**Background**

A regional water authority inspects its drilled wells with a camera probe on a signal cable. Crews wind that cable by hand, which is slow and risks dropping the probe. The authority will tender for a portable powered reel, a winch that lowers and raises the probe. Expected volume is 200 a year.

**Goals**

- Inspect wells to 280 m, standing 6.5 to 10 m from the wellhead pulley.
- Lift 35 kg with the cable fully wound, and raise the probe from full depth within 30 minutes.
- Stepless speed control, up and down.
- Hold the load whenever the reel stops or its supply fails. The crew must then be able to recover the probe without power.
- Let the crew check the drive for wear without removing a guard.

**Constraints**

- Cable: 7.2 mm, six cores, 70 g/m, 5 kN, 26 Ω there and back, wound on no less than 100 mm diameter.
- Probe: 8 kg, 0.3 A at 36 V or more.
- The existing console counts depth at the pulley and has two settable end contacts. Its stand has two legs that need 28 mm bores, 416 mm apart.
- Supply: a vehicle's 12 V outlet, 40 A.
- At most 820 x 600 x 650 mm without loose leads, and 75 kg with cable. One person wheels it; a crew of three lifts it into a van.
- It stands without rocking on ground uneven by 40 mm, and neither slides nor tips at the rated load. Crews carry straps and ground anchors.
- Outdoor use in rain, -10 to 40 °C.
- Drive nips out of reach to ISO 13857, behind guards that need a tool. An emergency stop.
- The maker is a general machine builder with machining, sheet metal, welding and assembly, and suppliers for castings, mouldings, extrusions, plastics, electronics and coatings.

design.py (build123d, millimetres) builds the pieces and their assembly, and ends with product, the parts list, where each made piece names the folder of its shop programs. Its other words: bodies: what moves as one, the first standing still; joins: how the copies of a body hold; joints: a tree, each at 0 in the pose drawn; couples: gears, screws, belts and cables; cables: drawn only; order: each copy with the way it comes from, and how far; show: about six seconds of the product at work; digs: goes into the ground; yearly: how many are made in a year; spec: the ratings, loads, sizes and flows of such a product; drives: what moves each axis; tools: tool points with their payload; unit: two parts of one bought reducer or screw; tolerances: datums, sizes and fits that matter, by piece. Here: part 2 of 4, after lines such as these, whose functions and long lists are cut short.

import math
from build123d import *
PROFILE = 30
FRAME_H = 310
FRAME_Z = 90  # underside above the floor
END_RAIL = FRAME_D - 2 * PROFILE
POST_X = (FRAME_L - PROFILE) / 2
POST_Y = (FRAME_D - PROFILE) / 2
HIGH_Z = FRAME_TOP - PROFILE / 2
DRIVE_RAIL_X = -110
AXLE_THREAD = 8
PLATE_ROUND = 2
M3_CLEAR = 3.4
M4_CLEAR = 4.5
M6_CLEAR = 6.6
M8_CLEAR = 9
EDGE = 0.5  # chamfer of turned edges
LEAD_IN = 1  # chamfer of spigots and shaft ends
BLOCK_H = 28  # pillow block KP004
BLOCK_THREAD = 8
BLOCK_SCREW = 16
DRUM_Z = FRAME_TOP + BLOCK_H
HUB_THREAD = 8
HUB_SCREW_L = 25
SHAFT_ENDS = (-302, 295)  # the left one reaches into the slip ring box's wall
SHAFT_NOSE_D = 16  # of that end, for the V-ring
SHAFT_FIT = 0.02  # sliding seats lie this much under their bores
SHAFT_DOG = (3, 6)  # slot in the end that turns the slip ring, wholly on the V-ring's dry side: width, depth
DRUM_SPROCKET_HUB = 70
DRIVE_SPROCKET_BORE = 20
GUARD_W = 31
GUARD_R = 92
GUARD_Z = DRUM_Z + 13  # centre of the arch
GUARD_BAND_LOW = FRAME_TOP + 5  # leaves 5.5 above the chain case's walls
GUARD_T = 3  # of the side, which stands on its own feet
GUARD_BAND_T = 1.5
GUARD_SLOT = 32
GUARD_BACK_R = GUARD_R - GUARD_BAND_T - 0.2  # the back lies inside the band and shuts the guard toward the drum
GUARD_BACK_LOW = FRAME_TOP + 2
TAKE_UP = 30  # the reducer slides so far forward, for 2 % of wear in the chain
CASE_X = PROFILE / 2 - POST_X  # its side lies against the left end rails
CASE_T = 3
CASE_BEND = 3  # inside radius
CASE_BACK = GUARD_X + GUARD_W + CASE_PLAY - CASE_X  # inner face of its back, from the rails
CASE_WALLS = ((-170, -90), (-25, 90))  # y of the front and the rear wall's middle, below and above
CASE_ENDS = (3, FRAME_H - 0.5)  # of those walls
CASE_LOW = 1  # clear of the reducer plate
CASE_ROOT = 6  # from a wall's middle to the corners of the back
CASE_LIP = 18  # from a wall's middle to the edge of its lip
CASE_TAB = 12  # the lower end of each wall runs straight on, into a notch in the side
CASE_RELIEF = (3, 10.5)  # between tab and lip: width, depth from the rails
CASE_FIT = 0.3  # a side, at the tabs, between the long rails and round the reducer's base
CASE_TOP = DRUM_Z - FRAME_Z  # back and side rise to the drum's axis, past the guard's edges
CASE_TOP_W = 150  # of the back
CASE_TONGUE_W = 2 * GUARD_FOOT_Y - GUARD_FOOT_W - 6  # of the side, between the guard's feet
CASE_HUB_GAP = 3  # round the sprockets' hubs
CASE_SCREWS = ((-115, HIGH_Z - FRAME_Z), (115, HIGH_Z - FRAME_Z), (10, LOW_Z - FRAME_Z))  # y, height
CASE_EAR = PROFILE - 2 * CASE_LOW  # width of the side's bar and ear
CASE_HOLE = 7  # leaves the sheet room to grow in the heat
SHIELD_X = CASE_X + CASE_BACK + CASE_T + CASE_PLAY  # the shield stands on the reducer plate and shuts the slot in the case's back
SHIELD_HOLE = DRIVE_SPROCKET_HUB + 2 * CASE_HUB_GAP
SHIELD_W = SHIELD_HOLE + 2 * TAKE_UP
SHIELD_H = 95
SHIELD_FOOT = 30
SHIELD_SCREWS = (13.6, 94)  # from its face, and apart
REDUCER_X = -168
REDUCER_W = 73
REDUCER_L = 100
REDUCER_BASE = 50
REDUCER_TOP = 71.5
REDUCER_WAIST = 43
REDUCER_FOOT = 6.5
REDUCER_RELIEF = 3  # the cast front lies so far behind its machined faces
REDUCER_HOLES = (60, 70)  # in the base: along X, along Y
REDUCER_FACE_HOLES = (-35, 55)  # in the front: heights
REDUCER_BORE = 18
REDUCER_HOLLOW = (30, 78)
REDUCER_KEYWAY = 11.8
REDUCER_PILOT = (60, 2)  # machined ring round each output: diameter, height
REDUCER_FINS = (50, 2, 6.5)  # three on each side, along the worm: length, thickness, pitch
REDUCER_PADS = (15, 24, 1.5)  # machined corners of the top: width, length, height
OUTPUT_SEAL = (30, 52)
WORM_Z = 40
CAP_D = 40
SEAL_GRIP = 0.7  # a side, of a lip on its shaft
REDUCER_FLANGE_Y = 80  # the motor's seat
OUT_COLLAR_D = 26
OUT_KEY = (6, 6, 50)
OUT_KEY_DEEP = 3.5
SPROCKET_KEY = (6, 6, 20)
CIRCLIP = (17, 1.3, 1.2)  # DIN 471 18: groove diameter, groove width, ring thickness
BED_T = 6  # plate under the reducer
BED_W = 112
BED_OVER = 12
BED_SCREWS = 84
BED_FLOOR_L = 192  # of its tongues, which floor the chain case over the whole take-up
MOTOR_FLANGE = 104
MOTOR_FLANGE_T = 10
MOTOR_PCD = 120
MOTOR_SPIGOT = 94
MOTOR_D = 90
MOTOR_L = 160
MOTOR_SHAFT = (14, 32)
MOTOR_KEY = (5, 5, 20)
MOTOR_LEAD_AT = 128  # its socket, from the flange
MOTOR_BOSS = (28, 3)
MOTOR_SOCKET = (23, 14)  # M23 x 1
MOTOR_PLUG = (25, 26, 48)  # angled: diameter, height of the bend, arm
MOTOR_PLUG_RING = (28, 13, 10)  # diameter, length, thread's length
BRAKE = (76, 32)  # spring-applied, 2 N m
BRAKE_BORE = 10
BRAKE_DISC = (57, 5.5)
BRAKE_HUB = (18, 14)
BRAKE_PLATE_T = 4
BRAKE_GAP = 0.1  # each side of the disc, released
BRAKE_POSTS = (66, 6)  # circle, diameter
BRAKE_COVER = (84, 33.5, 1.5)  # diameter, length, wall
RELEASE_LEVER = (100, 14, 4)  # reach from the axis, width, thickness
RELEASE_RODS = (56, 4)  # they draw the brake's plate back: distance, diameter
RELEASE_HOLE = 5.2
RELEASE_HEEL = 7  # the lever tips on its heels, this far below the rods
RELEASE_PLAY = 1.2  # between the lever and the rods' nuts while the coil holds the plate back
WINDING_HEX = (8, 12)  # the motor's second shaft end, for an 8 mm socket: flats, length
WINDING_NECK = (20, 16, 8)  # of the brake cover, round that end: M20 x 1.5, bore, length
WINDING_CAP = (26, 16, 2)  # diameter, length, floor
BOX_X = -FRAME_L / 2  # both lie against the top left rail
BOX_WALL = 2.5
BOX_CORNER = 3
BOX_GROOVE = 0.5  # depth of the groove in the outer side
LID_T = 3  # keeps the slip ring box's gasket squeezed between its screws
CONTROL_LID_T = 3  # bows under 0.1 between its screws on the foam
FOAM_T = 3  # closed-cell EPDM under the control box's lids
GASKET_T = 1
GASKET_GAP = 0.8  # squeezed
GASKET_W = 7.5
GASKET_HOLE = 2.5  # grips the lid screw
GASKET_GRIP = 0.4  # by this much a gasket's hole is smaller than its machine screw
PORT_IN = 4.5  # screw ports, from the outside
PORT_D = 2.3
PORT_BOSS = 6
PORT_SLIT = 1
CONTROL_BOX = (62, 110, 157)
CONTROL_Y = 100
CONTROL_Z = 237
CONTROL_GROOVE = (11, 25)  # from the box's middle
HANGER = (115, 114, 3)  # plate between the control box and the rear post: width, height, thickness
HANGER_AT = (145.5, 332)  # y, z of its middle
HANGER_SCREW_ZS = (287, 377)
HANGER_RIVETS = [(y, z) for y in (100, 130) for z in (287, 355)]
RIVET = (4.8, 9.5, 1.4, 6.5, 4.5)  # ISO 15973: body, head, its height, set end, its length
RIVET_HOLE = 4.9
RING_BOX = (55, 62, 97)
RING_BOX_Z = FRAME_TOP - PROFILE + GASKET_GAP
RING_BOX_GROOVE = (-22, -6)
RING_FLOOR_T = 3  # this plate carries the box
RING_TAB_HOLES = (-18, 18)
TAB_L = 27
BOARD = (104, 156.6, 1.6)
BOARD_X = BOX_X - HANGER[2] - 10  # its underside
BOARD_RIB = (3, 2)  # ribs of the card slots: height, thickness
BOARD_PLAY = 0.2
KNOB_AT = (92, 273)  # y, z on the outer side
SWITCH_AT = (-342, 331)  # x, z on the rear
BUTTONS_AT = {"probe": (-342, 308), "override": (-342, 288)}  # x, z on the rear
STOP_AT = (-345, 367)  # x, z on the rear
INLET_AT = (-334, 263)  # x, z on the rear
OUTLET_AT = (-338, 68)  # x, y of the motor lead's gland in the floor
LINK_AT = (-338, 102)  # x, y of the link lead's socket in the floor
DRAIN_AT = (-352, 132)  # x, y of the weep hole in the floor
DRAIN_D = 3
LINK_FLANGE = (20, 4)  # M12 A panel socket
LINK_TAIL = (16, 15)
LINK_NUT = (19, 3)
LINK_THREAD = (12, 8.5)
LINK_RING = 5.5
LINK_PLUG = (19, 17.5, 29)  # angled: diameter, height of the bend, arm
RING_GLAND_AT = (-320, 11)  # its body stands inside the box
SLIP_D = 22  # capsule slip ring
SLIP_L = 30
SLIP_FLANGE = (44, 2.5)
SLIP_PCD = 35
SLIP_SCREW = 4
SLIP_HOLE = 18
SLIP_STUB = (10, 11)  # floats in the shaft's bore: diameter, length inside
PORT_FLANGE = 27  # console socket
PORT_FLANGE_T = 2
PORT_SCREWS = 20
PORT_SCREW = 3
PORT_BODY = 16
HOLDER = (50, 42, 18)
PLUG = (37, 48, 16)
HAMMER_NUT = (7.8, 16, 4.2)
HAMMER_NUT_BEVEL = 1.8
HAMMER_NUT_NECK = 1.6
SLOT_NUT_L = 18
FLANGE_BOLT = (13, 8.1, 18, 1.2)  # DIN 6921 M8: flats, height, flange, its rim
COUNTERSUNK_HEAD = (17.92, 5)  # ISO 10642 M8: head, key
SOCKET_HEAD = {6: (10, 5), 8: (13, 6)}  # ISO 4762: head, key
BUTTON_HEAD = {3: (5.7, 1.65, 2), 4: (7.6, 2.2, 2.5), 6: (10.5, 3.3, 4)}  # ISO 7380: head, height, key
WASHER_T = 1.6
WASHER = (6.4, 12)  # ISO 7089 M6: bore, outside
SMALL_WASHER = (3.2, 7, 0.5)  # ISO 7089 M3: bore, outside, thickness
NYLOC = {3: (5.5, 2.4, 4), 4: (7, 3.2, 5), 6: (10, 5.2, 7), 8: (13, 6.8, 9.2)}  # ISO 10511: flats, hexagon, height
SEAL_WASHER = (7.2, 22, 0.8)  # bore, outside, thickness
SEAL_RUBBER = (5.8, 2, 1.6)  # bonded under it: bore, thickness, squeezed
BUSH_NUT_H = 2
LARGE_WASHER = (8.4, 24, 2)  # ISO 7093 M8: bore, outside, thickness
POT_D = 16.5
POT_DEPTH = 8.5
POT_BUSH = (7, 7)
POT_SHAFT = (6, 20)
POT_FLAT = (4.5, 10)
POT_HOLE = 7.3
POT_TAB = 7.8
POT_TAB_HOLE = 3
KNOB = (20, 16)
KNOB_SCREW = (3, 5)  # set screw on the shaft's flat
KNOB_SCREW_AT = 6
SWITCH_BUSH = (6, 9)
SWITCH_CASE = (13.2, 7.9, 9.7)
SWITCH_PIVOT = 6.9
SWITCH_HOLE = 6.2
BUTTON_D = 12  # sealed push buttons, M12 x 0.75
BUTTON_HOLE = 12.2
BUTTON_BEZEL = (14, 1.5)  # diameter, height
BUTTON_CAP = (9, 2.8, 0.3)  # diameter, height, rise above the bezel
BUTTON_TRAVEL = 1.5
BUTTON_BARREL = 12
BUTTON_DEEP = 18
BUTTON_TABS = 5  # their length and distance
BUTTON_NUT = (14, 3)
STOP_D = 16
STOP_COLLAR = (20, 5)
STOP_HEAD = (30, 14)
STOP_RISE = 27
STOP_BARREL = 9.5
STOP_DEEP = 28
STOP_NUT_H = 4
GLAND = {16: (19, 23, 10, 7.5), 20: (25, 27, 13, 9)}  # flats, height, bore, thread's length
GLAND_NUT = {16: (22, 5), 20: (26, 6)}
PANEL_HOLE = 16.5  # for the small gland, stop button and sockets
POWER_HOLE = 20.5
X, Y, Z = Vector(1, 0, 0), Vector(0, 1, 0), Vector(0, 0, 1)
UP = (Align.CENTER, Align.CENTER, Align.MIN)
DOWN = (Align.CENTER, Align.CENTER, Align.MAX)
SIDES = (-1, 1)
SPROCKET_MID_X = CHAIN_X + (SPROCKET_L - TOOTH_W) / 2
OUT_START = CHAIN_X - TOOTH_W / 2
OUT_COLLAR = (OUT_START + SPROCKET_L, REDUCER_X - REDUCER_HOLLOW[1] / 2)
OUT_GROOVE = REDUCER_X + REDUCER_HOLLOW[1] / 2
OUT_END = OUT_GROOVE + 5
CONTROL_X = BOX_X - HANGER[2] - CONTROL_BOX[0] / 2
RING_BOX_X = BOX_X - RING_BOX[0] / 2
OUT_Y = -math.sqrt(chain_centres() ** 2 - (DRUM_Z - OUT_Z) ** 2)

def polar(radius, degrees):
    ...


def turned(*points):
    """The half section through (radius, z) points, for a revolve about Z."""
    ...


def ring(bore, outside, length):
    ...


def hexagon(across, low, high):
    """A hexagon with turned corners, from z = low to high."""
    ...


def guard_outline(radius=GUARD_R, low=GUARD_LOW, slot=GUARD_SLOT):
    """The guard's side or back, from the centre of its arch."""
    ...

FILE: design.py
def make_guard_band():
    with BuildPart() as band:
        with BuildSketch():
            Circle(GUARD_R)
            Circle(GUARD_R - GUARD_BAND_T, mode=Mode.SUBTRACT)
            split(bisect_by=Plane.XZ, keep=Keep.BOTTOM)
            with GridLocations(2 * GUARD_R - GUARD_BAND_T, 0, 2, 1):
                Rectangle(GUARD_BAND_T, GUARD_Z - GUARD_BAND_LOW, align=(Align.CENTER, Align.MAX))
        extrude(amount=GUARD_W - GUARD_T)
    return band.part


def make_guard_back():
    with BuildPart() as back:
        extrude(guard_outline(GUARD_BACK_R, GUARD_BACK_LOW, DRUM_SPROCKET_HUB + 2 * CASE_HUB_GAP), GUARD_BAND_T)
    return back.part


def case_walls():
    """The middle of the case's front and rear wall: its lower end, its run upward, and the way across it to the rear."""
    runs = [(Vector(below, CASE_ENDS[0]), Vector(above - below, CASE_ENDS[1] - CASE_ENDS[0])) for below, above in CASE_WALLS]
    return [(start, run, run.cross(Z).normalized()) for start, run in runs]


def case_back():
    """Its slot drops over the small sprocket's hub and lets it slide forward; the large one's hub is lowered into its notch."""
    front, rear = [[start - across * s * CASE_ROOT + run * k for k in (0, 1)] for s, (start, run, across) in zip(SIDES, case_walls())]
    with BuildSketch(mode=Mode.PRIVATE) as back:
        Polygon(front[0], *rear, (CASE_TOP_W / 2, CASE_TOP), (-CASE_TOP_W / 2, CASE_TOP), front[1], align=None)
        with Locations((0, CASE_TOP)):
            Circle(DRUM_SPROCKET_HUB / 2 + CASE_HUB_GAP, mode=Mode.SUBTRACT)
        fillet(back.vertices().group_by(Axis.Y)[-1], PLATE_ROUND)
        with Locations((OUT_Y - TAKE_UP / 2, 0)):
            RectangleRounded(SHIELD_HOLE + TAKE_UP, SHIELD_HOLE + 2 * REDUCER_BASE, SHIELD_HOLE / 2, mode=Mode.SUBTRACT)
    return back.sketch


def make_chain_case():
    """Back and two walls, bent hot from one sheet. Both lips point to the rear, clear of the front rail and of the guard's foot."""
    back, lip = CASE_BACK + CASE_T / 2, 1.5 * CASE_T
    with BuildPart() as case:
        with BuildSketch(Plane.XY.offset(CASE_BACK)):
            add(case_back())
        extrude(amount=CASE_T)
        for s, (start, run, across) in zip(SIDES, case_walls()):
            end = Plane(start, x_dir=across, z_dir=-run)
            with BuildSketch(end):
                with BuildLine():
                    FilletPolyline((-s * CASE_ROOT, back), (0, back), (0, lip), (CASE_LIP, lip), radius=CASE_BEND + CASE_T / 2)
                trace(line_width=CASE_T)
            extrude(amount=run.length, dir=run.normalized())
            with Locations(end):
                Box(2 * CASE_LIP, CASE_RELIEF[1], CASE_TAB + CASE_RELIEF[0], align=(Align.CENTER, Align.MIN, Align.MAX), mode=Mode.SUBTRACT)
                Box(CASE_T, CASE_RELIEF[1], CASE_TAB, align=(Align.CENTER, Align.MIN, Align.MAX))
    return case.part


def make_chain_case_side():
    """Its bar drops in between the upper long rails, bar and ear lie on the end rails, and its tongue shuts the guard's slot under the shaft."""
    front, rear = [[(y + reach, z) for y, z in zip(wall, (CASE_LOW, FRAME_H - CASE_LOW))] for wall, reach in zip(CASE_WALLS, (-CASE_T / 2, CASE_LIP + CASE_T / 2))]
    with BuildPart() as side:
        with BuildSketch() as flat:
            Polygon(front[0], *rear, front[1], align=None)
            with Locations((0, HIGH_Z - FRAME_Z)):
                RectangleRounded(END_RAIL - 2 * CASE_FIT, CASE_EAR, 2 * CASE_T)
            SlotCenterPoint(Vector(CASE_SCREWS[2]) - X * CASE_EAR, CASE_SCREWS[2], CASE_EAR)
            with Locations(*[Plane(start, x_dir=across, z_dir=Z) for start, _, across in case_walls()]):
                Rectangle(CASE_T + 2 * CASE_FIT, 2 * (CASE_TAB + CASE_FIT), mode=Mode.SUBTRACT)
            with Locations((0, CASE_TOP)):
                Rectangle(CASE_TONGUE_W, 2 * BLOCK_H, align=(Align.CENTER, Align.MAX))
                Circle(GUARD_SLOT / 2, mode=Mode.SUBTRACT)
            fillet(flat.vertices().group_by(Axis.Y)[-1], PLATE_ROUND)
            with Locations(*CASE_SCREWS):
                Circle(CASE_HOLE / 2, mode=Mode.SUBTRACT)
        extrude(amount=CASE_T)
    return side.part


def shield_outline():
    """The shield's upright above its bend, from the reducer plate."""
    with BuildSketch(mode=Mode.PRIVATE) as upright:
        with Locations((0, CASE_T + CASE_BEND)):
            Rectangle(SHIELD_W, SHIELD_H - CASE_T - CASE_BEND, align=(Align.CENTER, Align.MIN))
        fillet(upright.vertices().group_by(Axis.Y)[-1], SHIELD_HOLE / 2)
        with Locations((0, REDUCER_BASE)):
            Circle(SHIELD_HOLE / 2, mode=Mode.SUBTRACT)
    return upright.sketch


SHIELD_NOTCH = (REDUCER_L - 1 + 2 * CASE_FIT, -0.5, REDUCER_X - REDUCER_W / 2 + 1 - CASE_FIT - SHIELD_X)  # round the reducer's base: width, middle, floor


def make_sprocket_shield():
    """Its face lies at z = 0, and its foot is bent hot toward the reducer, whose base locates it."""
    middle = CASE_T / 2
    with BuildPart() as shield:
        extrude(shield_outline(), CASE_T)
        with BuildSketch(Plane.YZ):
            with BuildLine():
                FilletPolyline((2 * CASE_T + CASE_BEND, middle), (middle, middle), (middle, SHIELD_FOOT), radius=CASE_BEND + middle)
            trace(line_width=CASE_T)
        extrude(amount=SHIELD_W / 2, both=True)
        with Locations((SHIELD_NOTCH[1], 0, SHIELD_NOTCH[2])):
            Box(SHIELD_NOTCH[0], 2 * CASE_T, SHIELD_FOOT, align=UP, mode=Mode.SUBTRACT)
        with Locations(*[Location((s * SHIELD_SCREWS[1] / 2, 0, SHIELD_SCREWS[0]), (90, 0, 0)) for s in SIDES]):
            Cylinder(M3_CLEAR / 2, 2 * CASE_T, mode=Mode.SUBTRACT)
    return shield.part


def output_shaft_profile():
    """(radius, z) from the sprocket's end to the circlip's; z runs as X does in the product."""
    first, collar, second = (DRIVE_SPROCKET_BORE - SHAFT_FIT) / 2, OUT_COLLAR_D / 2, (REDUCER_BORE - SHAFT_FIT) / 2
    return [(first - LEAD_IN, OUT_START), (first, OUT_START + LEAD_IN), (first, OUT_COLLAR[0]), (collar, OUT_COLLAR[0]), (collar, OUT_COLLAR[1]), (second, OUT_COLLAR[1]),
            (second, OUT_GROOVE), (CIRCLIP[0] / 2, OUT_GROOVE), (CIRCLIP[0] / 2, OUT_GROOVE + CIRCLIP[1]), (second, OUT_GROOVE + CIRCLIP[1]), (second, OUT_END - LEAD_IN), (second - LEAD_IN, OUT_END)]


OUT_KEYWAYS = [(SPROCKET_MID_X, DRIVE_SPROCKET_BORE / 2 - OUT_KEY_DEEP, SPROCKET_KEY), (REDUCER_X, REDUCER_BORE / 2 - OUT_KEY_DEEP, OUT_KEY)]  # middle, floor, key


def make_output_shaft():
    with BuildPart() as shaft:
        revolve(turned((0, OUT_START), *output_shaft_profile(), (0, OUT_END)), Axis.Z)
        for middle, floor, key in OUT_KEYWAYS:
            with BuildSketch(Plane.YZ.offset(floor)):
                with Locations((0, middle)):
                    SlotOverall(key[2], key[0], rotation=90)
            extrude(amount=OUT_COLLAR_D, mode=Mode.SUBTRACT)
    return shaft.part


BED_RAIL_HOLES = [(x - REDUCER_X, s * BED_SCREWS / 2) for x in (-POST_X, DRIVE_RAIL_X) for s in SIDES]
BED_REDUCER_HOLES = [(sx * REDUCER_HOLES[0] / 2, sy * REDUCER_HOLES[1] / 2) for sx in SIDES for sy in SIDES]
BED_SHIELD_HOLES = [(SHIELD_X + SHIELD_SCREWS[0] - REDUCER_X, s * SHIELD_SCREWS[1] / 2) for s in SIDES]


def make_reducer_plate():
    """It slides in the slots under two rails to tension the chain, and is the chain case's floor."""
    with BuildPart() as plate:
        with BuildSketch():
            with Locations(((DRIVE_RAIL_X - POST_X) / 2 - REDUCER_X, 0)):
                RectangleRounded(DRIVE_RAIL_X + POST_X + 2 * BED_OVER, BED_W, 6)
            with Locations((CASE_X + CASE_T + CASE_BACK / 2 - REDUCER_X, 0)):
                RectangleRounded(CASE_BACK, BED_FLOOR_L, PLATE_ROUND)
            with Locations(*BED_RAIL_HOLES, *BED_REDUCER_HOLES):
                Circle(M6_CLEAR / 2, mode=Mode.SUBTRACT)
            with Locations(*BED_SHIELD_HOLES):
                Circle(M3_CLEAR / 2, mode=Mode.SUBTRACT)
        extrude(amount=BED_T)
    return plate.part


# ======== Worm reducer and motor, bought. The worm's pieces lie along Z

WORM_PLANE = Plane((0, 0, WORM_Z), x_dir=Z, z_dir=Y)
MOTOR_HOLES = [polar(MOTOR_PCD / 2, 45 + 90 * k) for k in range(4)]


def make_reducer_case():
    side, front, middle, high = REDUCER_W / 2, -REDUCER_L / 2, (REDUCER_TOP - REDUCER_BASE) / 2, REDUCER_TOP + REDUCER_BASE
    face = Plane.XZ.offset(-front)
    with BuildPart() as case:
        with Locations((0, 0, middle + 0.5)):
            Box(REDUCER_W - 2, REDUCER_L - 2, high - 1)
        fillet(case.edges().filter_by(Axis.Z), 2)
        with Locations((0, 0, -REDUCER_BASE)), GridLocations(side + REDUCER_WAIST / 2 - 1, 0, 2, 1):
            Box(side - REDUCER_WAIST / 2 - 1, REDUCER_L - 6, 2, align=UP)  # machined feet
        with BuildSketch(Plane.YZ.offset(REDUCER_WAIST / 2), Plane.YZ.offset(-side)):  # pockets for the bolts
            with Locations((0, middle)):
                RectangleRounded(REDUCER_L - 2 * REDUCER_FOOT, high - 2 * REDUCER_FOOT, 2)
            Circle(39, mode=Mode.SUBTRACT)
            with Locations((0, 52)):
                Rectangle(4, 30, mode=Mode.SUBTRACT)
                with GridLocations(0, REDUCER_FINS[2], 1, 3):
                    Rectangle(*REDUCER_FINS[:2], mode=Mode.SUBTRACT)
        extrude(amount=side - REDUCER_WAIST / 2, mode=Mode.SUBTRACT)
        with Locations(WORM_PLANE):
            Cylinder(28, REDUCER_L - 2 * REDUCER_FOOT)  # the worm's barrel
        with BuildSketch(Plane.YZ):  # output flanges
            Circle(33)
            with PolarLocations(37.5, 4, 0):
                Circle(5)
        extrude(amount=side, both=True)
        with Locations(Plane.YZ):
            Cylinder(REDUCER_PILOT[0] / 2, REDUCER_W + 2 * REDUCER_PILOT[1])
        with BuildSketch(face):
            with Locations((0, middle)):
                Rectangle(REDUCER_W, high)
        extrude(amount=-REDUCER_RELIEF, mode=Mode.SUBTRACT)
        with BuildSketch(face.offset(-REDUCER_RELIEF)):  # machined ring, ears and pads of the front
            with Locations((0, WORM_Z)):
                Circle(CAP_D / 2 + 4.5)
                with PolarLocations(27, 3, 90):
                    Circle(4.5)
            with Locations(*[(s * (side - 8), REDUCER_TOP - 12.5) for s in SIDES]):
                Rectangle(14, 24)
            with Locations(*[(s * (side - 8.5), 12 - REDUCER_BASE) for s in SIDES]):
                Rectangle(15, 22)
        extrude(amount=REDUCER_RELIEF)
        with BuildSketch(face.offset(1)):  # cooling grooves and holes of the front
            with Locations((0, -31)), GridLocations(8, 0, 4, 1):
                Rectangle(5.5, 38)
            with Locations((0, WORM_Z)), PolarLocations(27, 3, 90):
                Circle(2)
        extrude(amount=-7, mode=Mode.SUBTRACT)
        with BuildSketch(face.offset(1)):
            with Locations(*[(s * REDUCER_HOLES[0] / 2, z) for s in SIDES for z in REDUCER_FACE_HOLES]):
                Circle(M6_CLEAR / 2)
        extrude(amount=-REDUCER_FOOT - 2, mode=Mode.SUBTRACT)
        with BuildSketch(Plane.XY.offset(REDUCER_TOP)):  # the cast top lies below its pads and the oil plug's seat
            Rectangle(REDUCER_W, REDUCER_L)
            with GridLocations(REDUCER_W - REDUCER_PADS[0], REDUCER_L - REDUCER_PADS[1], 2, 2):
                Rectangle(*REDUCER_PADS[:2], mode=Mode.SUBTRACT)
            with Locations((0, 12)):
                Circle(10, mode=Mode.SUBTRACT)
        extrude(amount=-REDUCER_PADS[2], mode=Mode.SUBTRACT)
        with BuildSketch(Plane.XY.offset(REDUCER_TOP)):  # cooling grooves of the top
            with GridLocations(8, 0, 5, 1):
                Rectangle(5, REDUCER_L - 12)
            with Locations((0, 12)):
                Circle(10, mode=Mode.SUBTRACT)
        extrude(amount=-4, mode=Mode.SUBTRACT)
        with Locations((0, 0, -REDUCER_BASE), (0, 0, REDUCER_TOP - REDUCER_FOOT)), Locations(*BED_REDUCER_HOLES):
            Cylinder(M6_CLEAR / 2, REDUCER_FOOT, align=UP, mode=Mode.SUBTRACT)
        with Locations(Plane.YZ):  # inside
            for radius, length in ((36, 28), (27.5, 56), (OUTPUT_SEAL[1] / 2, REDUCER_W + 2 * REDUCER_PILOT[1])):
                Cylinder(radius, length, mode=Mode.SUBTRACT)
            with Locations((0, 0, -side), (0, 0, side)), PolarLocations(37.5, 4, 0):
                Cylinder(2.5, 16, mode=Mode.SUBTRACT)
        with Locations(WORM_PLANE):
            Cylinder(14, REDUCER_L, mode=Mode.SUBTRACT)
            with Locations((0, 0, front - 1)):
                Cylinder(CAP_D / 2, 21, align=UP, mode=Mode.SUBTRACT)
            with Locations((0, 0, 36)):
                Cylinder(23.5, 14, align=UP, mode=Mode.SUBTRACT)
    return case.part


def make_reducer_flange():
    back, seat = REDUCER_L / 2 - 1, REDUCER_FLANGE_Y
    with BuildPart() as flange:
        revolve(turned((0, back), (31, back), (31, back + 6), (28, back + 8), (30, seat - 16), (40, seat - MOTOR_FLANGE_T), (0, seat - MOTOR_FLANGE_T)), Axis.Z)
        with BuildSketch(Plane.XY.offset(seat)):
            RectangleRounded(MOTOR_FLANGE, MOTOR_FLANGE, 10)
            with Locations(*MOTOR_HOLES):
                Circle(M8_CLEAR / 2, mode=Mode.SUBTRACT)
        extrude(amount=-MOTOR_FLANGE_T)
        revolve(turned((0, back), (17.5, back), (17.5, seat - 3), (MOTOR_SPIGOT / 2, seat - 3), (MOTOR_SPIGOT / 2, seat), (0, seat)), Axis.Z, mode=Mode.SUBTRACT)
    return flange.part


def make_worm():
    """The hollow end takes the motor's shaft."""
    # Worm and wheel are drawn at their pitch diameters, without teeth
    end, floor = REDUCER_FLANGE_Y - 8, REDUCER_FLANGE_Y - MOTOR_SHAFT[1] - 0.2
    with BuildPart() as worm:
        revolve(turned((0, -43), (8.45, -43), (8.45, -30), (10.5, -30), (10.5, -24), (8.7, -22), (8.7, 26), (12.45, 30), (12.45, end), (MOTOR_SHAFT[0] / 2 + 0.5, end), (MOTOR_SHAFT[0] / 2, end - 0.5), (MOTOR_SHAFT[0] / 2, floor), (0, floor)), Axis.Z)
        with Locations((0, 0, floor)):
            Box(9.3, MOTOR_KEY[0], end - floor, align=(Align.MIN, Align.CENTER, Align.MIN), mode=Mode.SUBTRACT)
    return worm.part


def make_worm_wheel():
    """The bronze wheel on the hollow output shaft."""
    shaft, end = REDUCER_HOLLOW[0] / 2 - 0.05, REDUCER_HOLLOW[1] / 2
    half = [(REDUCER_BORE / 2, end), (shaft, end), (shaft, 15), (18, 15), (18, 5), (25, 5), (25, 9), (31.2, 9)]
    with BuildPart() as wheel:
        revolve(turned(*half, *[(r, -z) for r, z in reversed(half)]), Axis.Z)
        Box(REDUCER_KEYWAY, OUT_KEY[0], REDUCER_HOLLOW[1], align=(Align.MIN, Align.CENTER, Align.CENTER), mode=Mode.SUBTRACT)
    return wheel.part


def make_wheel_shaft_bearing():
    return ring(30, 55, 13)  # 6006


def make_worm_front_bearing():
    return ring(17, 40, 12)  # 6203


def make_worm_rear_bearing():
    return ring(25, 47, 12)  # 6005


def lip_seal(bore, outside):
    with BuildPart() as seal:
        lip, rim = bore / 2 - SEAL_GRIP, outside / 2
        revolve(turned((lip, 3), (lip + 1.5, 3), (lip + 1.5, 5.5), (rim - 1.5, 5.5), (rim - 1.5, 0), (rim, 0), (rim, 7), (lip, 7)), Axis.Z)
    return seal.part


def make_output_seal():
    return lip_seal(*OUTPUT_SEAL)


def make_input_seal():
    return lip_seal(25, 35)


def make_worm_cap():
    with BuildPart() as cap:
        revolve(turned((0, 0), (CAP_D / 2 - 1, 0), (CAP_D / 2, 1), (CAP_D / 2, 7), (CAP_D / 2 - 2, 7), (CAP_D / 2 - 2, 2), (0, 2)), Axis.Z)
    return cap.part


def make_type_plate():
    with BuildPart() as plate:
        with BuildSketch():
            RectangleRounded(36, 24, 1.5)
        extrude(amount=0.6)
    return plate.part


def make_oil_plug():
    with BuildPart() as plug:
        Cylinder(7, 4, align=UP)
        chamfer(plug.edges().sort_by(Axis.Z)[-1], 0.8)
        with BuildSketch(Plane.XY.offset(4)):
            RegularPolygon(2.5, 6, major_radius=False)
        extrude(amount=-3, mode=Mode.SUBTRACT)
    return plug.part


def make_motor_case():
    r = MOTOR_D / 2
    with BuildPart() as case:
        with BuildSketch():
            RectangleRounded(MOTOR_FLANGE, MOTOR_FLANGE, 10)
            with Locations(*MOTOR_HOLES):
                Circle(M8_CLEAR / 2, mode=Mode.SUBTRACT)
        extrude(amount=MOTOR_FLANGE_T)
        revolve(turned((0, -2.5), (MOTOR_SPIGOT / 2 - 0.6, -2.5), (MOTOR_SPIGOT / 2 - 0.03, -2), (MOTOR_SPIGOT / 2 - 0.03, 0), (r, 0), (r, 114), (r - 0.8, 115), (r, 116), (r, MOTOR_L - 2), (r - 2, MOTOR_L), (0, MOTOR_L)), Axis.Z)
        with Locations(Location((0, 0, MOTOR_LEAD_AT), (0, -90, 0))):
            Cylinder(MOTOR_BOSS[0] / 2, r + MOTOR_BOSS[1], align=UP)  # seat of its socket
        revolve(turned((0, -3), (9, -3), (9, 1), (17.5, 1), (17.5, 12), (r - 4, 12), (r - 4, 144), (16, 144), (16, 156), (BRAKE_BORE / 2 + 0.5, 156), (BRAKE_BORE / 2 + 0.5, MOTOR_L), (0, MOTOR_L)), Axis.Z, mode=Mode.SUBTRACT)
        with Locations(Location((0, 0, MOTOR_LEAD_AT), (0, -90, 0))):
            Cylinder(4.5, r + MOTOR_BOSS[1], align=UP, mode=Mode.SUBTRACT)
    return case.part


def make_motor_magnet():
    with BuildPart() as magnet:
        revolve(turned((32, 28), (MOTOR_D / 2 - 4, 28), (MOTOR_D / 2 - 4, 104), (32, 104)), Axis.Z, 130)
    return magnet.part


def make_motor_brush():
    with BuildPart() as brush:
        with Locations((0, 14.1, MOTOR_LEAD_AT)):
            Box(12, MOTOR_D, 16, align=(Align.CENTER, Align.MIN, Align.CENTER))
        Cylinder(MOTOR_D / 2 - 4, 2 * MOTOR_L, mode=Mode.INTERSECT)
    return brush.part


def make_motor_armature():
    """Its tail runs on through the brake and ends in a hexagon, by which the drum is wound without power."""
    shaft, end, tail = MOTOR_SHAFT[0] / 2 - 0.01, -MOTOR_SHAFT[1], MOTOR_L + BRAKE_COVER[1]
    with BuildPart() as armature:
        revolve(turned((0, end), (shaft - 0.5, end), (shaft, end + 0.5), (shaft, 0), (7.45, 0), (7.45, 12), (9, 12), (9, 16), (22, 18), (27, 30), (31.3, 30), (31.3, 102), (27, 102), (22, 114),
                       (14, 116), (14, 140), (7.5, 140), (7.5, 145), (5.95, 145), (5.95, 155), (BRAKE_BORE / 2, 155), (BRAKE_BORE / 2, tail), (0, tail)), Axis.Z)
        add(hexagon(WINDING_HEX[0], tail, tail + WINDING_HEX[1]))
        with Locations((0, 0, 66)), PolarLocations(31.3, 12):
            Box(5, 2.5, 72, mode=Mode.SUBTRACT)  # winding slots
        with BuildSketch(Plane.YZ.offset(4)):
            with Locations((0, end + 2 + MOTOR_KEY[2] / 2)):
                SlotOverall(MOTOR_KEY[2], MOTOR_KEY[0] - 0.04, rotation=90)
        extrude(amount=MOTOR_KEY[1])  # its key
    return armature.part


def make_motor_front_bearing():
    return ring(15, 35, 11)  # 6202


def make_motor_rear_bearing():
    return ring(12, 32, 10)  # 6201

BRAKE_PLATE_AT = BRAKE_DISC[1] + 2 * BRAKE_GAP
RELEASE_ROD_PLACES = [(0, s * RELEASE_RODS[0] / 2) for s in SIDES]


def make_brake_disc():
    """Lined on both faces, and splined on a hub that is keyed to the motor's shaft."""
    # Disc and hub are one solid, without spline and key
    with BuildPart() as disc:
        add(ring(BRAKE_BORE, *BRAKE_DISC))
        add(ring(BRAKE_BORE, *BRAKE_HUB))
    return disc.part


def make_brake_plate():
    """Two rods reach from it through magnet, cover and lever, and end in nuts."""
    nut = BRAKE_COVER[1] + RELEASE_LEVER[2] + RELEASE_PLAY - BRAKE_PLATE_AT
    across, high, _ = NYLOC[RELEASE_RODS[1]]
    with BuildPart() as plate:
        add(ring(BRAKE_HUB[0] + 2, BRAKE[0], BRAKE_PLATE_T))
        with PolarLocations(BRAKE_POSTS[0] / 2, 3):
            Cylinder(BRAKE_POSTS[1] / 2 + 0.1, BRAKE_PLATE_T, align=UP, mode=Mode.SUBTRACT)
        with Locations(*RELEASE_ROD_PLACES):
            Cylinder(RELEASE_RODS[1] / 2, nut, align=UP)
            add(hexagon(across, nut, nut + high))
    return plate.part


def make_brake_magnet():
    """Its springs press plate and disc on the motor's end, at z = 0, until its coil or the lever draws the plate back."""
    # Coil and springs are not drawn
    face = BRAKE_PLATE_AT + BRAKE_PLATE_T
    with BuildPart() as magnet:
        with Locations((0, 0, face)):
            add(ring(BRAKE_HUB[0] + 2, BRAKE[0], BRAKE[1] - face))
        with PolarLocations(BRAKE_POSTS[0] / 2, 3):
            Cylinder(BRAKE_POSTS[1] / 2, face, align=UP)
        with Locations(*RELEASE_ROD_PLACES):
            Cylinder(M4_CLEAR / 2, BRAKE[1], align=UP, mode=Mode.SUBTRACT)
    return magnet.part


def make_brake_cover():
    # The seals round the two rods are not drawn
    (d, length, wall), (neck, bore, high) = BRAKE_COVER, WINDING_NECK
    with BuildPart() as cover:
        Cylinder(d / 2, length, align=UP)
        fillet(cover.edges().sort_by(Axis.Z)[-1], 2 * wall)
        with Locations(Location((0, 0, length), (180, 0, 0))):
            add(shank(neck, high))
        Cylinder(d / 2 - wall, length - wall, align=UP, mode=Mode.SUBTRACT)
        Cylinder(bore / 2, length + high, align=UP, mode=Mode.SUBTRACT)
        with Locations(*RELEASE_ROD_PLACES):
            Cylinder(RELEASE_RODS[1] / 2 + 0.05, length, align=UP, mode=Mode.SUBTRACT)
    return cover.part


def make_brake_lever():
    """A stirrup on the cover's back. Pulled rearward with about 8 N, it tips on its heels and opens the brake; let go, it springs back and the brake holds."""
    # Its return springs are not drawn
    (reach, wide, thick), rods = RELEASE_LEVER, RELEASE_RODS[0]
    with BuildPart() as lever:
        with BuildSketch():
            Circle((rods + wide) / 2)
            SlotCenterPoint((reach / 2, 0), (reach, 0), wide)
            Circle((rods - wide) / 2, mode=Mode.SUBTRACT)
            split(bisect_by=Plane.YZ.offset(-RELEASE_HEEL))
            with Locations(*RELEASE_ROD_PLACES):
                Circle(RELEASE_HOLE / 2, mode=Mode.SUBTRACT)
        extrude(amount=thick)
    return lever.part


def make_winding_cap():
    d, length, floor = WINDING_CAP
    with BuildPart() as cap:
        Cylinder(d / 2, length, align=UP)
        chamfer(cap.edges().sort_by(Axis.Z)[-1], LEAD_IN)
        with Locations((0, 0, floor)), PolarLocations(d / 2 + 0.6, 12):
            Cylinder(1.4, length, align=UP, mode=Mode.SUBTRACT)  # grip
        Cylinder(WINDING_NECK[0] / 2, length - floor, align=UP, mode=Mode.SUBTRACT)
    return cap.part


def make_motor_socket():
    # The contacts and keys of this and the other round plugs are not drawn
    with BuildPart() as socket:
        Cylinder(MOTOR_SOCKET[0] / 2, MOTOR_SOCKET[1], align=UP)
        chamfer(socket.edges().sort_by(Axis.Z)[-1], EDGE)
    return socket.part


def plug_elbow(d, bend, arm):
    """The body of an angled plug, whose lead leaves toward +X."""
    with BuildPart(mode=Mode.PRIVATE) as elbow:
        with Locations(Location((0, 0, bend), (0, 90, 0))):
            Cylinder(d / 2 - 1, arm, align=UP)
        chamfer(elbow.edges().sort_by(Axis.X)[-1], d / 6)
        Cylinder(d / 2, bend + d / 2, align=UP)
        fillet(elbow.edges().sort_by(Axis.Z)[-1], 0.8)
    return elbow.part


def make_motor_plug():
    d, length, threaded = MOTOR_PLUG_RING
    with BuildPart() as plug:
        add(plug_elbow(*MOTOR_PLUG))
        Cylinder(d / 2, length, align=UP)
        Cylinder(MOTOR_SOCKET[0] / 2, threaded, align=UP, mode=Mode.SUBTRACT)
    return plug.part


# ======== Boxes


def box_ports(size):
    return [(sx * (size[0] / 2 - PORT_IN), sy * (size[1] / 2 - PORT_IN)) for sx in SIDES for sy in SIDES]


def box_section(size, groove):
    """A stock enclosure profile with four open screw ports and a groove in its outer side."""
    wide, deep = size[:2]
    with BuildSketch(mode=Mode.PRIVATE) as section:
        RectangleRounded(wide, deep, BOX_CORNER)
        with Locations((-wide / 2, sum(groove) / 2)):
            Rectangle(2 * BOX_GROOVE, groove[1] - groove[0], mode=Mode.SUBTRACT)
        Rectangle(wide - 2 * BOX_WALL, deep - 2 * BOX_WALL, mode=Mode.SUBTRACT)
        with Locations(*box_ports(size)):
            Circle(PORT_BOSS / 2)
        with GridLocations(wide - PORT_IN - 2, deep - PORT_IN - 2, 2, 2):
            Rectangle(PORT_IN - 2, PORT_IN - 2)
        for x, y in box_ports(size):
            with Locations(Location((x, y), math.degrees(math.atan2(-math.copysign(1, y), -math.copysign(1, x))))):
                Circle(PORT_D / 2, mode=Mode.SUBTRACT)
                Rectangle(PORT_BOSS, PORT_SLIT, align=(Align.MIN, Align.CENTER), mode=Mode.SUBTRACT)
    return section.sketch


def control_section():
    """The larger profile also has two card slots."""
    deep = CONTROL_BOX[1]
    with BuildSketch(mode=Mode.PRIVATE) as section:
        add(box_section(CONTROL_BOX, CONTROL_GROOVE))
        with Locations((BOARD_X - BOARD[2] / 2 - CONTROL_X, 0)), GridLocations(BOARD[2] + 2 * BOARD_PLAY + BOARD_RIB[1], deep - 2 * BOX_WALL - BOARD_RIB[0], 2, 2):
            Rectangle(BOARD_RIB[1], BOARD_RIB[0])
    return section.sketch


def control_box_holes():
    """Point on the outside, way in, diameter, wall."""
    wide, deep = CONTROL_BOX[0] / 2, CONTROL_BOX[1] / 2
    knob = Vector(-wide, KNOB_AT[0] - CONTROL_Y, KNOB_AT[1] - CONTROL_Z)
    rear = [(SWITCH_AT, SWITCH_HOLE), (STOP_AT, PANEL_HOLE), (INLET_AT, POWER_HOLE), *[(place, BUTTON_HOLE) for place in BUTTONS_AT.values()]]
    return [(knob, X, POT_HOLE, BOX_WALL), (knob + Y * POT_TAB, X, POT_TAB_HOLE, BOX_WALL), *[(Vector(x - CONTROL_X, deep, z - CONTROL_Z), -Y, d, BOX_WALL) for (x, z), d in rear],
            *[(Vector(wide, y - CONTROL_Y, z - CONTROL_Z), -X, RIVET_HOLE, BOX_WALL) for y, z in HANGER_RIVETS]]


PORT_HOLES = [Vector(sx, sy) * PORT_SCREWS / 2 for sx in SIDES for sy in SIDES]
SLIP_HOLES = [polar(SLIP_PCD / 2, 120 * k) for k in range(3)]


def ring_box_holes():
    """Point on the outside, way in, diameter, wall."""
    port, shaft = Vector(0, -RING_BOX[1] / 2, DRUM_Z - RING_BOX_Z), Vector(RING_BOX[0] / 2, 0, DRUM_Z - RING_BOX_Z)
    return [(port, Y, PANEL_HOLE, BOX_WALL), *[(port + X * hole.X + Z * hole.Y, Y, M3_CLEAR, BOX_WALL) for hole in PORT_HOLES],
            (shaft, -X, SLIP_HOLE, BOX_WALL), *[(shaft + Z * hole.X + Y * hole.Y, -X, M4_CLEAR, BOX_WALL) for hole in SLIP_HOLES]]


def box_shell(section, length, holes):
    with BuildPart() as shell:
        extrude(section, length)
        for point, way, d, wall in holes:
            with Locations(Plane(point, z_dir=way)):
                Cylinder(d / 2, wall, align=UP, mode=Mode.SUBTRACT)
    return shell.part


def make_control_box():
    return box_shell(control_section(), CONTROL_BOX[2], control_box_holes())


def make_box_hanger():
    with BuildPart() as hanger:
        with BuildSketch():
            RectangleRounded(*HANGER[:2], BOX_CORNER)
            for d, places in ((RIVET_HOLE, HANGER_RIVETS), (M6_CLEAR, [(POST_Y, z) for z in HANGER_SCREW_ZS])):
                with Locations(*[Vector(place) - Vector(HANGER_AT) for place in places]):
                    Circle(d / 2, mode=Mode.SUBTRACT)
        extrude(amount=HANGER[2])
    return hanger.part


def make_slip_ring_box():
    return box_shell(box_section(RING_BOX, RING_BOX_GROOVE), RING_BOX[2], ring_box_holes())


def box_lid(size, holes=(), thickness=LID_T, tab_holes=()):
    """An end plate; one with tab holes reaches on under the rail."""
    tab = TAB_L if tab_holes else 0
    with BuildPart() as lid:
        with BuildSketch():
            with Locations((tab / 2, 0)):
                RectangleRounded(size[0] + tab, size[1], BOX_CORNER)
            for d, place in [*[(M3_CLEAR, port) for port in box_ports(size)], *holes, *[(M6_CLEAR, (size[0] / 2 + PROFILE / 2, y)) for y in tab_holes]]:
                with Locations(place):
                    Circle(d / 2, mode=Mode.SUBTRACT)
        extrude(amount=thickness)
    return lid.part


def make_control_box_top():
    return box_lid(CONTROL_BOX, thickness=CONTROL_LID_T)


def make_control_box_bottom():
    return box_lid(CONTROL_BOX, [(d, (x - CONTROL_X, y - CONTROL_Y)) for d, (x, y) in ((POWER_HOLE, OUTLET_AT), (PANEL_HOLE, LINK_AT), (DRAIN_D, DRAIN_AT))], CONTROL_LID_T)


def make_slip_ring_box_top():
    return box_lid(RING_BOX)


def make_slip_ring_box_bottom():
    return box_lid(RING_BOX, [(PANEL_HOLE, (RING_GLAND_AT[0] - RING_BOX_X, RING_GLAND_AT[1]))], RING_FLOOR_T, RING_TAB_HOLES)


def box_gasket(size, thickness):
    with BuildPart() as gasket:
        with BuildSketch():
            RectangleRounded(size[0], size[1], BOX_CORNER)
            RectangleRounded(size[0] - 2 * GASKET_W, size[1] - 2 * GASKET_W, BOX_CORNER, mode=Mode.SUBTRACT)
            with Locations(*box_ports(size)):
                Circle(GASKET_HOLE / 2, mode=Mode.SUBTRACT)
        extrude(amount=thickness)
    return gasket.part


def make_slip_ring_gasket():
    with BuildPart() as gasket:
        with BuildSketch():
            Circle(SLIP_FLANGE[0] / 2)
            Circle(SLIP_HOLE / 2, mode=Mode.SUBTRACT)
            with Locations(*SLIP_HOLES):
                Circle((SLIP_SCREW - GASKET_GRIP) / 2, mode=Mode.SUBTRACT)
        extrude(amount=GASKET_T)
    return gasket.part


def make_control_box_gasket():
    return box_gasket(CONTROL_BOX, FOAM_T)


def make_slip_ring_box_gasket():
    return box_gasket(RING_BOX, GASKET_T)


def make_control_board():
    with BuildPart() as board:
        with BuildSketch():
            Rectangle(*BOARD[:2])
        extrude(amount=BOARD[2])
    return board.part


def make_slip_ring_body():
    """Its flange lies on the gasket at z = 0."""
    with BuildPart() as body:
        Cylinder(SLIP_FLANGE[0] / 2, SLIP_FLANGE[1], align=DOWN)
        Cylinder(SLIP_D / 2, SLIP_L, align=DOWN)
        Cylinder(6, SLIP_L - 3, align=DOWN, mode=Mode.SUBTRACT)
        with Locations(*SLIP_HOLES):
            Cylinder(M4_CLEAR / 2, SLIP_FLANGE[1], align=DOWN, mode=Mode.SUBTRACT)
    return body.part


def make_slip_ring_rotor():
    """Its stub floats in the drum shaft's bore and only a lug lies in the shaft's slot, so the two axes need not meet exactly."""
    start = GASKET_GAP + BOX_WALL + SHAFT_ENDS[0] - BOX_X
    with BuildPart() as rotor:
        Cylinder(5.95, SLIP_L - 3.5, align=DOWN)
        Cylinder(SLIP_STUB[0] / 2, start + SLIP_STUB[1], align=UP)
        chamfer(rotor.edges().sort_by(Axis.Z)[-1], 0.8)
        with Locations((0, 0, -13)):
            for k in range(7):
                with Locations((0, 0, (k - 3) * 3)):
                    add(ring(10, 12, 0.8), mode=Mode.SUBTRACT)  # between the six rings
        with Locations((0, 0, start)):
            Box(SHAFT_NOSE_D / 2 - EDGE, SHAFT_DOG[0] - 0.1, SHAFT_DOG[1] - 2.5, align=(Align.MIN, Align.CENTER, Align.MIN))
    return rotor.part


def port_flange(thickness, hole):
    with BuildPart(mode=Mode.PRIVATE) as plate:
        with BuildSketch():
            RectangleRounded(PORT_FLANGE, PORT_FLANGE, 3)
            Circle(PORT_BODY / 2, mode=Mode.SUBTRACT)
            with Locations(*PORT_HOLES):
                Circle(hole / 2, mode=Mode.SUBTRACT)
        extrude(amount=thickness)
    return plate.part


def make_console_socket():
    with BuildPart() as socket:
        add(port_flange(PORT_FLANGE_T, M3_CLEAR))
        revolve(turned((0, -10), (PORT_BODY / 2, -10), (PORT_BODY / 2, 0), (9, 0), (9, 11.5), (8.5, 12), (0, 12)), Axis.Z)
        Cylinder(7.2, 30, mode=Mode.SUBTRACT)
    return socket.part


def make_console_socket_gasket():
    return port_flange(GASKET_T, PORT_SCREW - GASKET_GRIP)


def make_console_socket_insert():
    with BuildPart() as insert:
        with Locations((0, 0, -10)):
            Cylinder(7.2, 21, align=UP)
        with Locations((0, 0, 11)), PolarLocations(4.6, 8):
            Cylinder(0.8, 8, align=DOWN, mode=Mode.SUBTRACT)
        with Locations((0, 0, -10)), PolarLocations(4.6, 8):
            Cylinder(0.8, 3, align=DOWN)  # solder cups
        with Locations((0, 7.2, 11)):
            Box(2, 2, 8, align=DOWN, mode=Mode.SUBTRACT)  # keyway
    return insert.part


def make_link_socket():
    """Its flange, with an O-ring under it, lies on the panel at z = 0."""
    with BuildPart() as socket:
        Cylinder(LINK_FLANGE[0] / 2, LINK_FLANGE[1], align=UP)
        add(shank(*LINK_TAIL))
        with Locations((0, 0, LINK_FLANGE[1])):
            Cylinder(LINK_THREAD[0] / 2, LINK_THREAD[1] + 0.5, align=DOWN, mode=Mode.SUBTRACT)
    return socket.part


def make_link_socket_nut():
    return make_nut(LINK_TAIL[0], *LINK_NUT)


def make_link_plug():
    with BuildPart() as plug:
        add(plug_elbow(*LINK_PLUG))
        Cylinder(LINK_FLANGE[0] / 2, LINK_RING, align=UP)
        add(shank(*LINK_THREAD))
    return plug.part


def make_battery_plug():
    with BuildPart() as plug:
        Box(*PLUG, align=UP)
        fillet(plug.edges().filter_by(Axis.Y), 2)
        with Locations((0, PLUG[1] / 2, PLUG[2] / 2 + 2)), GridLocations(PLUG[0] / 2 - 2, 0, 2, 1):
            Box(13, 36, 8, mode=Mode.SUBTRACT)  # the two contacts
        with Locations((0, PLUG[1] / 2, PLUG[2])):
            Box(3, 30, 3, mode=Mode.SUBTRACT)  # polarising key
    return plug.part


def make_fuse_holder():
    """It lies on its side; the lead runs through along Y."""
    with BuildPart() as holder:
        with Locations((-HOLDER[2] / 2, 0)):
            Box(*HOLDER, align=(Align.MIN, Align.CENTER, Align.MIN))
        fillet(holder.edges().filter_by(Axis.X), 3)
        with Locations((HOLDER[0] - HOLDER[2] / 2, 0, HOLDER[2] / 2)):
            Box(4, HOLDER[1] / 2, 3, align=(Align.MIN, Align.CENTER, Align.CENTER))  # grip of the cap
    return holder.part


def make_potentiometer_body():
    with BuildPart() as body:
        Cylinder(POT_D / 2, POT_DEPTH, align=DOWN)
        with Locations((0, -6.25, -2.6)):
            Box(14, 12.5, 1.4)
        with Locations((0, -8.75, -3.55)), GridLocations(5, 0, 3, 1):
            Box(2.2, 17.5, 0.5)  # solder lugs
        Cylinder(POT_BUSH[0] / 2, POT_BUSH[1], align=UP)
        with Locations((POT_TAB, 0, 0.5)):
            Box(0.9, 2.4, 2)  # keeps it from turning
        with Locations((0, 0, -1.5)):
            Cylinder(POT_SHAFT[0] / 2 + 0.06, POT_BUSH[1] + 2, align=UP, mode=Mode.SUBTRACT)
    return body.part


def make_potentiometer_shaft():
    with BuildPart() as shaft:
        with Locations((0, 0, -1.4)):
            Cylinder(POT_SHAFT[0] / 2, POT_SHAFT[1] + 1.4, align=UP)
        chamfer(shaft.edges().sort_by(Axis.Z)[-1], 0.5)
        with Locations((0, POT_FLAT[0], POT_SHAFT[1])):
            Box(POT_SHAFT[0], POT_SHAFT[0], POT_FLAT[1], align=DOWN, mode=Mode.SUBTRACT)
    return shaft.part


def make_potentiometer_nut():
    return make_nut(POT_BUSH[0], 10, BUSH_NUT_H)


def make_seal_washer():
    return ring(*SEAL_WASHER)


def make_seal_rubber():
    """It grips a bush, and covers the hole of the potentiometer's tab as well."""
    return ring(SEAL_RUBBER[0], SEAL_WASHER[1], SEAL_RUBBER[1])


def make_speed_knob():
    with BuildPart() as knob:
        Cylinder(KNOB[0] / 2, KNOB[1], align=UP)
        chamfer(knob.edges().sort_by(Axis.Z)[-1], 0.6)
        with BuildSketch(Plane.XY.offset(1.5)):
            with PolarLocations(KNOB[0] / 2, 48, 180 / 48):
                Rectangle(0.5, 0.5, rotation=45)
        extrude(amount=KNOB[1] - 4, mode=Mode.SUBTRACT)  # knurl
        Cylinder(7, 2.5, align=UP, mode=Mode.SUBTRACT)
        Cylinder(POT_SHAFT[0] / 2 + 0.03, 13, align=UP, mode=Mode.SUBTRACT)
        with Locations(Location((0, 0, KNOB_SCREW_AT), (90, 0, 0))):
            Cylinder(KNOB_SCREW[0] / 2, KNOB[0], align=UP, mode=Mode.SUBTRACT)
        with Locations((0, KNOB[0] / 2, KNOB[1])):
            Box(0.8, 12, 0.6, mode=Mode.SUBTRACT)  # pointer
    return knob.part


def make_knob_screw():
    """As it lies in the knob, against a round shaft."""
    d, length = KNOB_SCREW
    with BuildPart() as screw:
        with Locations(Location((0, -POT_SHAFT[0] / 2, KNOB_SCREW_AT), (90, 0, 0))):
            Cylinder(d / 2, length, align=UP)
        with BuildSketch(Plane((0, -POT_SHAFT[0] / 2 - length, KNOB_SCREW_AT), z_dir=Y)):
            RegularPolygon(d / 4, 6, major_radius=False)
        extrude(amount=length / 2, mode=Mode.SUBTRACT)
    return screw.part


def make_switch_body():
    with BuildPart() as body:
        Box(*SWITCH_CASE, align=DOWN)
        Cylinder(SWITCH_BUSH[0] / 2, SWITCH_BUSH[1], align=UP)
        with Locations((0, 0, -SWITCH_CASE[2])), GridLocations(4.7, 0, 3, 1):
            Box(0.8, 2, 4.2, align=DOWN)  # solder lugs
        with Locations((0, 0, SWITCH_PIVOT - 2.4)):
            Cylinder(2.2, SWITCH_BUSH[1], align=UP, mode=Mode.SUBTRACT)
    return body.part


def make_switch_lever():
    with BuildPart() as lever:
        with Locations((0, 0, SWITCH_PIVOT)):
            Sphere(2.15)
            Cone(1, 1.5, 11, align=UP)
            with Locations((0, 0, 11)):
                Sphere(1.5)
    return lever.part


def make_switch_nut():
    return make_nut(SWITCH_BUSH[0], 8, BUSH_NUT_H)


def make_button_body():
    """Its bezel lies on its seal at z = 0."""
    with BuildPart() as body:
        Cylinder(BUTTON_BEZEL[0] / 2, BUTTON_BEZEL[1], align=UP)
        chamfer(body.edges().sort_by(Axis.Z)[-1], 0.8)
        Cylinder(BUTTON_D / 2, BUTTON_BARREL, align=DOWN)
        Cylinder(BUTTON_D / 2 - 1, BUTTON_DEEP, align=DOWN)
        with Locations((0, 0, -BUTTON_DEEP)), GridLocations(BUTTON_TABS, 0, 2, 1):
            Box(0.5, 2.2, BUTTON_TABS, align=DOWN)  # solder tabs
        with Locations((0, 0, BUTTON_BEZEL[1])):
            Cylinder(BUTTON_CAP[0] / 2 + 0.1, BUTTON_CAP[1] - BUTTON_CAP[2] + BUTTON_TRAVEL + 0.1, align=DOWN, mode=Mode.SUBTRACT)
    return body.part


def make_button_cap():
    d, high, rise = BUTTON_CAP
    with BuildPart() as cap:
        with Locations((0, 0, BUTTON_BEZEL[1] + rise)):
            Cylinder(d / 2, high, align=DOWN)
        fillet(cap.edges().sort_by(Axis.Z)[-1], 0.25)
    return cap.part


def make_button_seal():
    return ring(BUTTON_D, BUTTON_BEZEL[0], GASKET_T)


def make_button_nut():
    return make_nut(BUTTON_D, *BUTTON_NUT)


def make_stop_button_body():
    with BuildPart() as body:
        Cylinder(STOP_COLLAR[0] / 2, STOP_COLLAR[1], align=UP)
        fillet(body.edges().sort_by(Axis.Z)[-1], 1.2)
        Cylinder(STOP_D / 2, STOP_BARREL, align=DOWN)
        with Locations((0, 0, STOP_COLLAR[1])):
            Cylinder(6.6, 10, mode=Mode.SUBTRACT)
    return body.part


def make_stop_button_head():
    with BuildPart() as head:
        with Locations((0, 0, STOP_RISE)):
            Cylinder(STOP_HEAD[0] / 2, STOP_HEAD[1], align=DOWN)
        fillet(head.edges().sort_by(Axis.Z)[-1], STOP_HEAD[1] / 2)
        with Locations((0, 0, STOP_COLLAR[1] - 1)):
            Cylinder(6.55, STOP_RISE - STOP_COLLAR[1] - 2, align=UP)
    return head.part


def make_stop_button_seal():
    return ring(STOP_D, STOP_COLLAR[0], GASKET_T)


def make_stop_button_nut():
    with BuildPart() as nut:
        add(ring(STOP_D, STOP_COLLAR[0], STOP_NUT_H))
        with PolarLocations(STOP_COLLAR[0] / 2, 12):
            Cylinder(1, STOP_NUT_H, align=UP, mode=Mode.SUBTRACT)
    return nut.part


def make_stop_button_contacts():
    with BuildPart() as contacts:
        with Locations((0, 0, -STOP_BARREL)):
            Box(STOP_COLLAR[0], STOP_COLLAR[0], 6, align=DOWN)
            fillet(contacts.edges().filter_by(Axis.Z), 2)
            Box(17.3, 17.8, STOP_DEEP - STOP_BARREL, align=DOWN)
        with Locations((0, 0, -STOP_DEEP)), GridLocations(8.8, 13.3, 2, 2):
            Box(2.8, 0.5, 6, align=DOWN)  # solder tabs
    return contacts.part


def make_gland(d):
    # Its insert is drawn open, not closed on the cable
    across, high, bore, threaded = GLAND[d]
    with BuildPart() as gland:
        add(shank(d, threaded))
        Cylinder(across / 2, 1, align=UP)  # sealing ring
        add(hexagon(across, 1, 5.5))
        add(hexagon(across, 6.5, high - 8))
        with Locations((0, 0, 1)):
            Cylinder(across / 2 - 0.5, high - 1, align=UP)
        fillet(gland.edges().sort_by(Axis.Z)[-1], 3.5)
        Cylinder(bore / 2, 3 * high, mode=Mode.SUBTRACT)
    return gland.part


def make_gland_nut(d):
    across, high = GLAND_NUT[d]
    with BuildPart() as nut:
        add(hexagon(across, -high, 0))
        Cylinder(d / 2, high, align=DOWN, mode=Mode.SUBTRACT)
    return nut.part


# ======== Fasteners


def shank(d, length):
    tip = min(0.6, 0.12 * d)
    with BuildPart(mode=Mode.PRIVATE) as part:
        revolve(turned((0, 0), (d / 2, 0), (d / 2, tip - length), (d / 2 - tip, -length), (0, -length)), Axis.Z)
    return part.part


def key_socket(across, top, deep):
    with BuildPart(mode=Mode.PRIVATE) as part:
        with BuildSketch(Plane.XY.offset(top)):
            RegularPolygon(across / 2, 6, major_radius=False)
        extrude(amount=-deep)
    return part.part


def make_cap_screw(d, length):
    head, key = SOCKET_HEAD[d]
    with BuildPart() as screw:
        Cylinder(head / 2, d, align=UP)
        chamfer(screw.edges().sort_by(Axis.Z)[-1], 0.5)
        add(shank(d, length))
        add(key_socket(key, d, 0.55 * d), mode=Mode.SUBTRACT)
    return screw.part


def make_button_screw(d, length):
    head, high, key = BUTTON_HEAD[d]
    with BuildPart() as screw:
        with BuildSketch(Plane.XZ):
            with BuildLine():
                Polyline((0.6 * key, high), (0, high), (0, 0), (head / 2, 0), (head / 2, 0.2 * high))
                RadiusArc((head / 2, 0.2 * high), (0.6 * key, high), -0.5 * head)
            make_face()
        revolve(axis=Axis.Z)
        add(shank(d, length))
        add(key_socket(key, high, 0.6 * high), mode=Mode.SUBTRACT)
    return screw.part


def make_hub_screw():
    head, key = COUNTERSUNK_HEAD
    with BuildPart() as screw:
        Cone(HUB_THREAD / 2, head / 2, (head - HUB_THREAD) / 2, align=DOWN)
        add(shank(HUB_THREAD, HUB_SCREW_L))
        add(key_socket(key, 0, 0.6 * key), mode=Mode.SUBTRACT)
    return screw.part


def make_set_screw(d, length):
    with BuildPart() as screw:
        add(shank(d, length))
        add(key_socket(d / 2, 0, 0.39 * length), mode=Mode.SUBTRACT)
    return screw.part


def make_axle_bolt():
    with BuildPart() as bolt:
        add(hexagon(13, 0, 5.3))
        add(shank(AXLE_THREAD, 90))
    return bolt.part


def make_block_screw():
    across, high, flange, rim = FLANGE_BOLT
    with BuildPart() as bolt:
        revolve(turned((0, 0), (flange / 2, 0), (flange / 2, rim), (across / 2, 2 * rim), (0, 2 * rim)), Axis.Z)
        add(hexagon(across, rim, high))
        add(shank(BLOCK_THREAD, BLOCK_SCREW))
    return bolt.part


def make_hanger_rivet():
    """As set; its closed end keeps the box tight."""
    body, head, crown, bulb, tail = (RIVET[0] / 2, RIVET[1] / 2, RIVET[2], RIVET[3] / 2, RIVET[4])
    grip = HANGER[2] + BOX_WALL
    with BuildPart() as rivet:
        revolve(turned((0, 0), (1.4, 0), (1.4, crown), (body, crown), (head, crown / 3), (head, 0), (body, 0), (body, -grip), (bulb, -grip), (bulb, -grip - tail / 2), (body, -grip - tail), (0, -grip - tail)), Axis.Z)
    return rivet.part


def make_lid_screw():
    with BuildPart() as screw:
        revolve(turned((0, -13), (0.3, -13), (1.45, -10.7), (1.45, 0), (2.75, 0), (2.75, 1.4), (1.8, 2.4), (0, 2.4)), Axis.Z)
        with Locations((0, 0, 2.4)), PolarLocations(0, 2, angular_range=180):
            Box(3, 0.7, 2.6, mode=Mode.SUBTRACT)
    return screw.part


def make_nut(d, across, high):
    with BuildPart() as nut:
        add(hexagon(across, 0, high))
        Cylinder(d / 2, high, align=UP, mode=Mode.SUBTRACT)
    return nut.part


def make_nyloc(d):
    across, metal, high = NYLOC[d]
    with BuildPart() as nut:
        add(hexagon(across, 0, metal))
        with Locations((0, 0, metal)):
            Cone(0.47 * across, 0.4 * across, high - metal, align=UP)
        Cylinder(d / 2, high, align=UP, mode=Mode.SUBTRACT)
    return nut.part


def make_washer():
    return ring(*WASHER, WASHER_T)


def make_small_washer():
    return ring(*SMALL_WASHER)


def make_large_washer():
    return ring(*LARGE_WASHER)


def slot_nut_section():
    _, long, thick = HAMMER_NUT
    half = [(long / 2, 0), (long / 2, HAMMER_NUT_BEVEL - thick), (long / 2 - HAMMER_NUT_BEVEL, -thick)]
    with BuildSketch(Plane.YZ, mode=Mode.PRIVATE) as section:
        Polygon(*[(-u, v) for u, v in half], *reversed(half), align=None)
    return section.sketch


def make_slot_nut():
    with BuildPart() as nut:
        extrude(slot_nut_section(), SLOT_NUT_L / 2, both=True)
        Box(SLOT_NUT_L, HAMMER_NUT[0], HAMMER_NUT_NECK, align=UP)
        Cylinder(BLOCK_THREAD / 2, 4 * HAMMER_NUT[2], mode=Mode.SUBTRACT)
    return nut.part


def make_hammer_nut():
    wide, long, thick = HAMMER_NUT
    with BuildPart() as nut:
        extrude(slot_nut_section(), wide / 2, both=True)
        with BuildSketch() as plan:
            Rectangle(wide, long)
            fillet([v for v in plan.vertices() if v.X * v.Y > 0], 3.5)  # it turns one way only
        extrude(amount=-thick, mode=Mode.INTERSECT)
        with BuildSketch() as neck:
            Rectangle(wide, wide)
            fillet([v for v in neck.vertices() if v.X * v.Y > 0], 3.5)
        extrude(amount=HAMMER_NUT_NECK)
        Cylinder(3, 4 * thick, mode=Mode.SUBTRACT)
    return nut.part


def make_key(size):
    with BuildPart() as key:
        with BuildSketch():
            SlotOverall(size[2], size[0])
        extrude(amount=size[1])
        chamfer(key.edges().group_by(Axis.Z)[0] + key.edges().group_by(Axis.Z)[-1], 0.3)
    return key.part


def make_circlip():
    inner = CIRCLIP[0] / 2
    with BuildPart() as clip:
        with BuildSketch():
            with Locations((0, 0.5)):
                Circle(inner + 1.9)
            with Locations((0, -inner)):
                Rectangle(11.6, 7.8)
            Circle(inner + 3.9, mode=Mode.INTERSECT)
            Circle(inner, mode=Mode.SUBTRACT)
            Rectangle(3.6, 2 * inner, align=(Align.CENTER, Align.MAX), mode=Mode.SUBTRACT)
            with Locations((-3.8, -9.7), (3.8, -9.7)):
                Circle(1, mode=Mode.SUBTRACT)
        extrude(amount=CIRCLIP[2])
    return clip.part


# ======== Places


def at(point, z_dir=Z, x_dir=None):
    """A place with its z along z_dir; its x points up, or along X if z is vertical, unless that is given."""
    return Plane(Vector(point), x_dir=x_dir or (X if abs(z_dir.Z) > 0.5 else Z), z_dir=z_dir).location


def in_corner(point, first, second):
    return at(point, first.cross(second), first)


def on_drum(x, side=1):
    return at((x, 0, DRUM_Z), X * side)


def lifted(places, by):
    return [place * Pos(0, 0, by) for place in places]
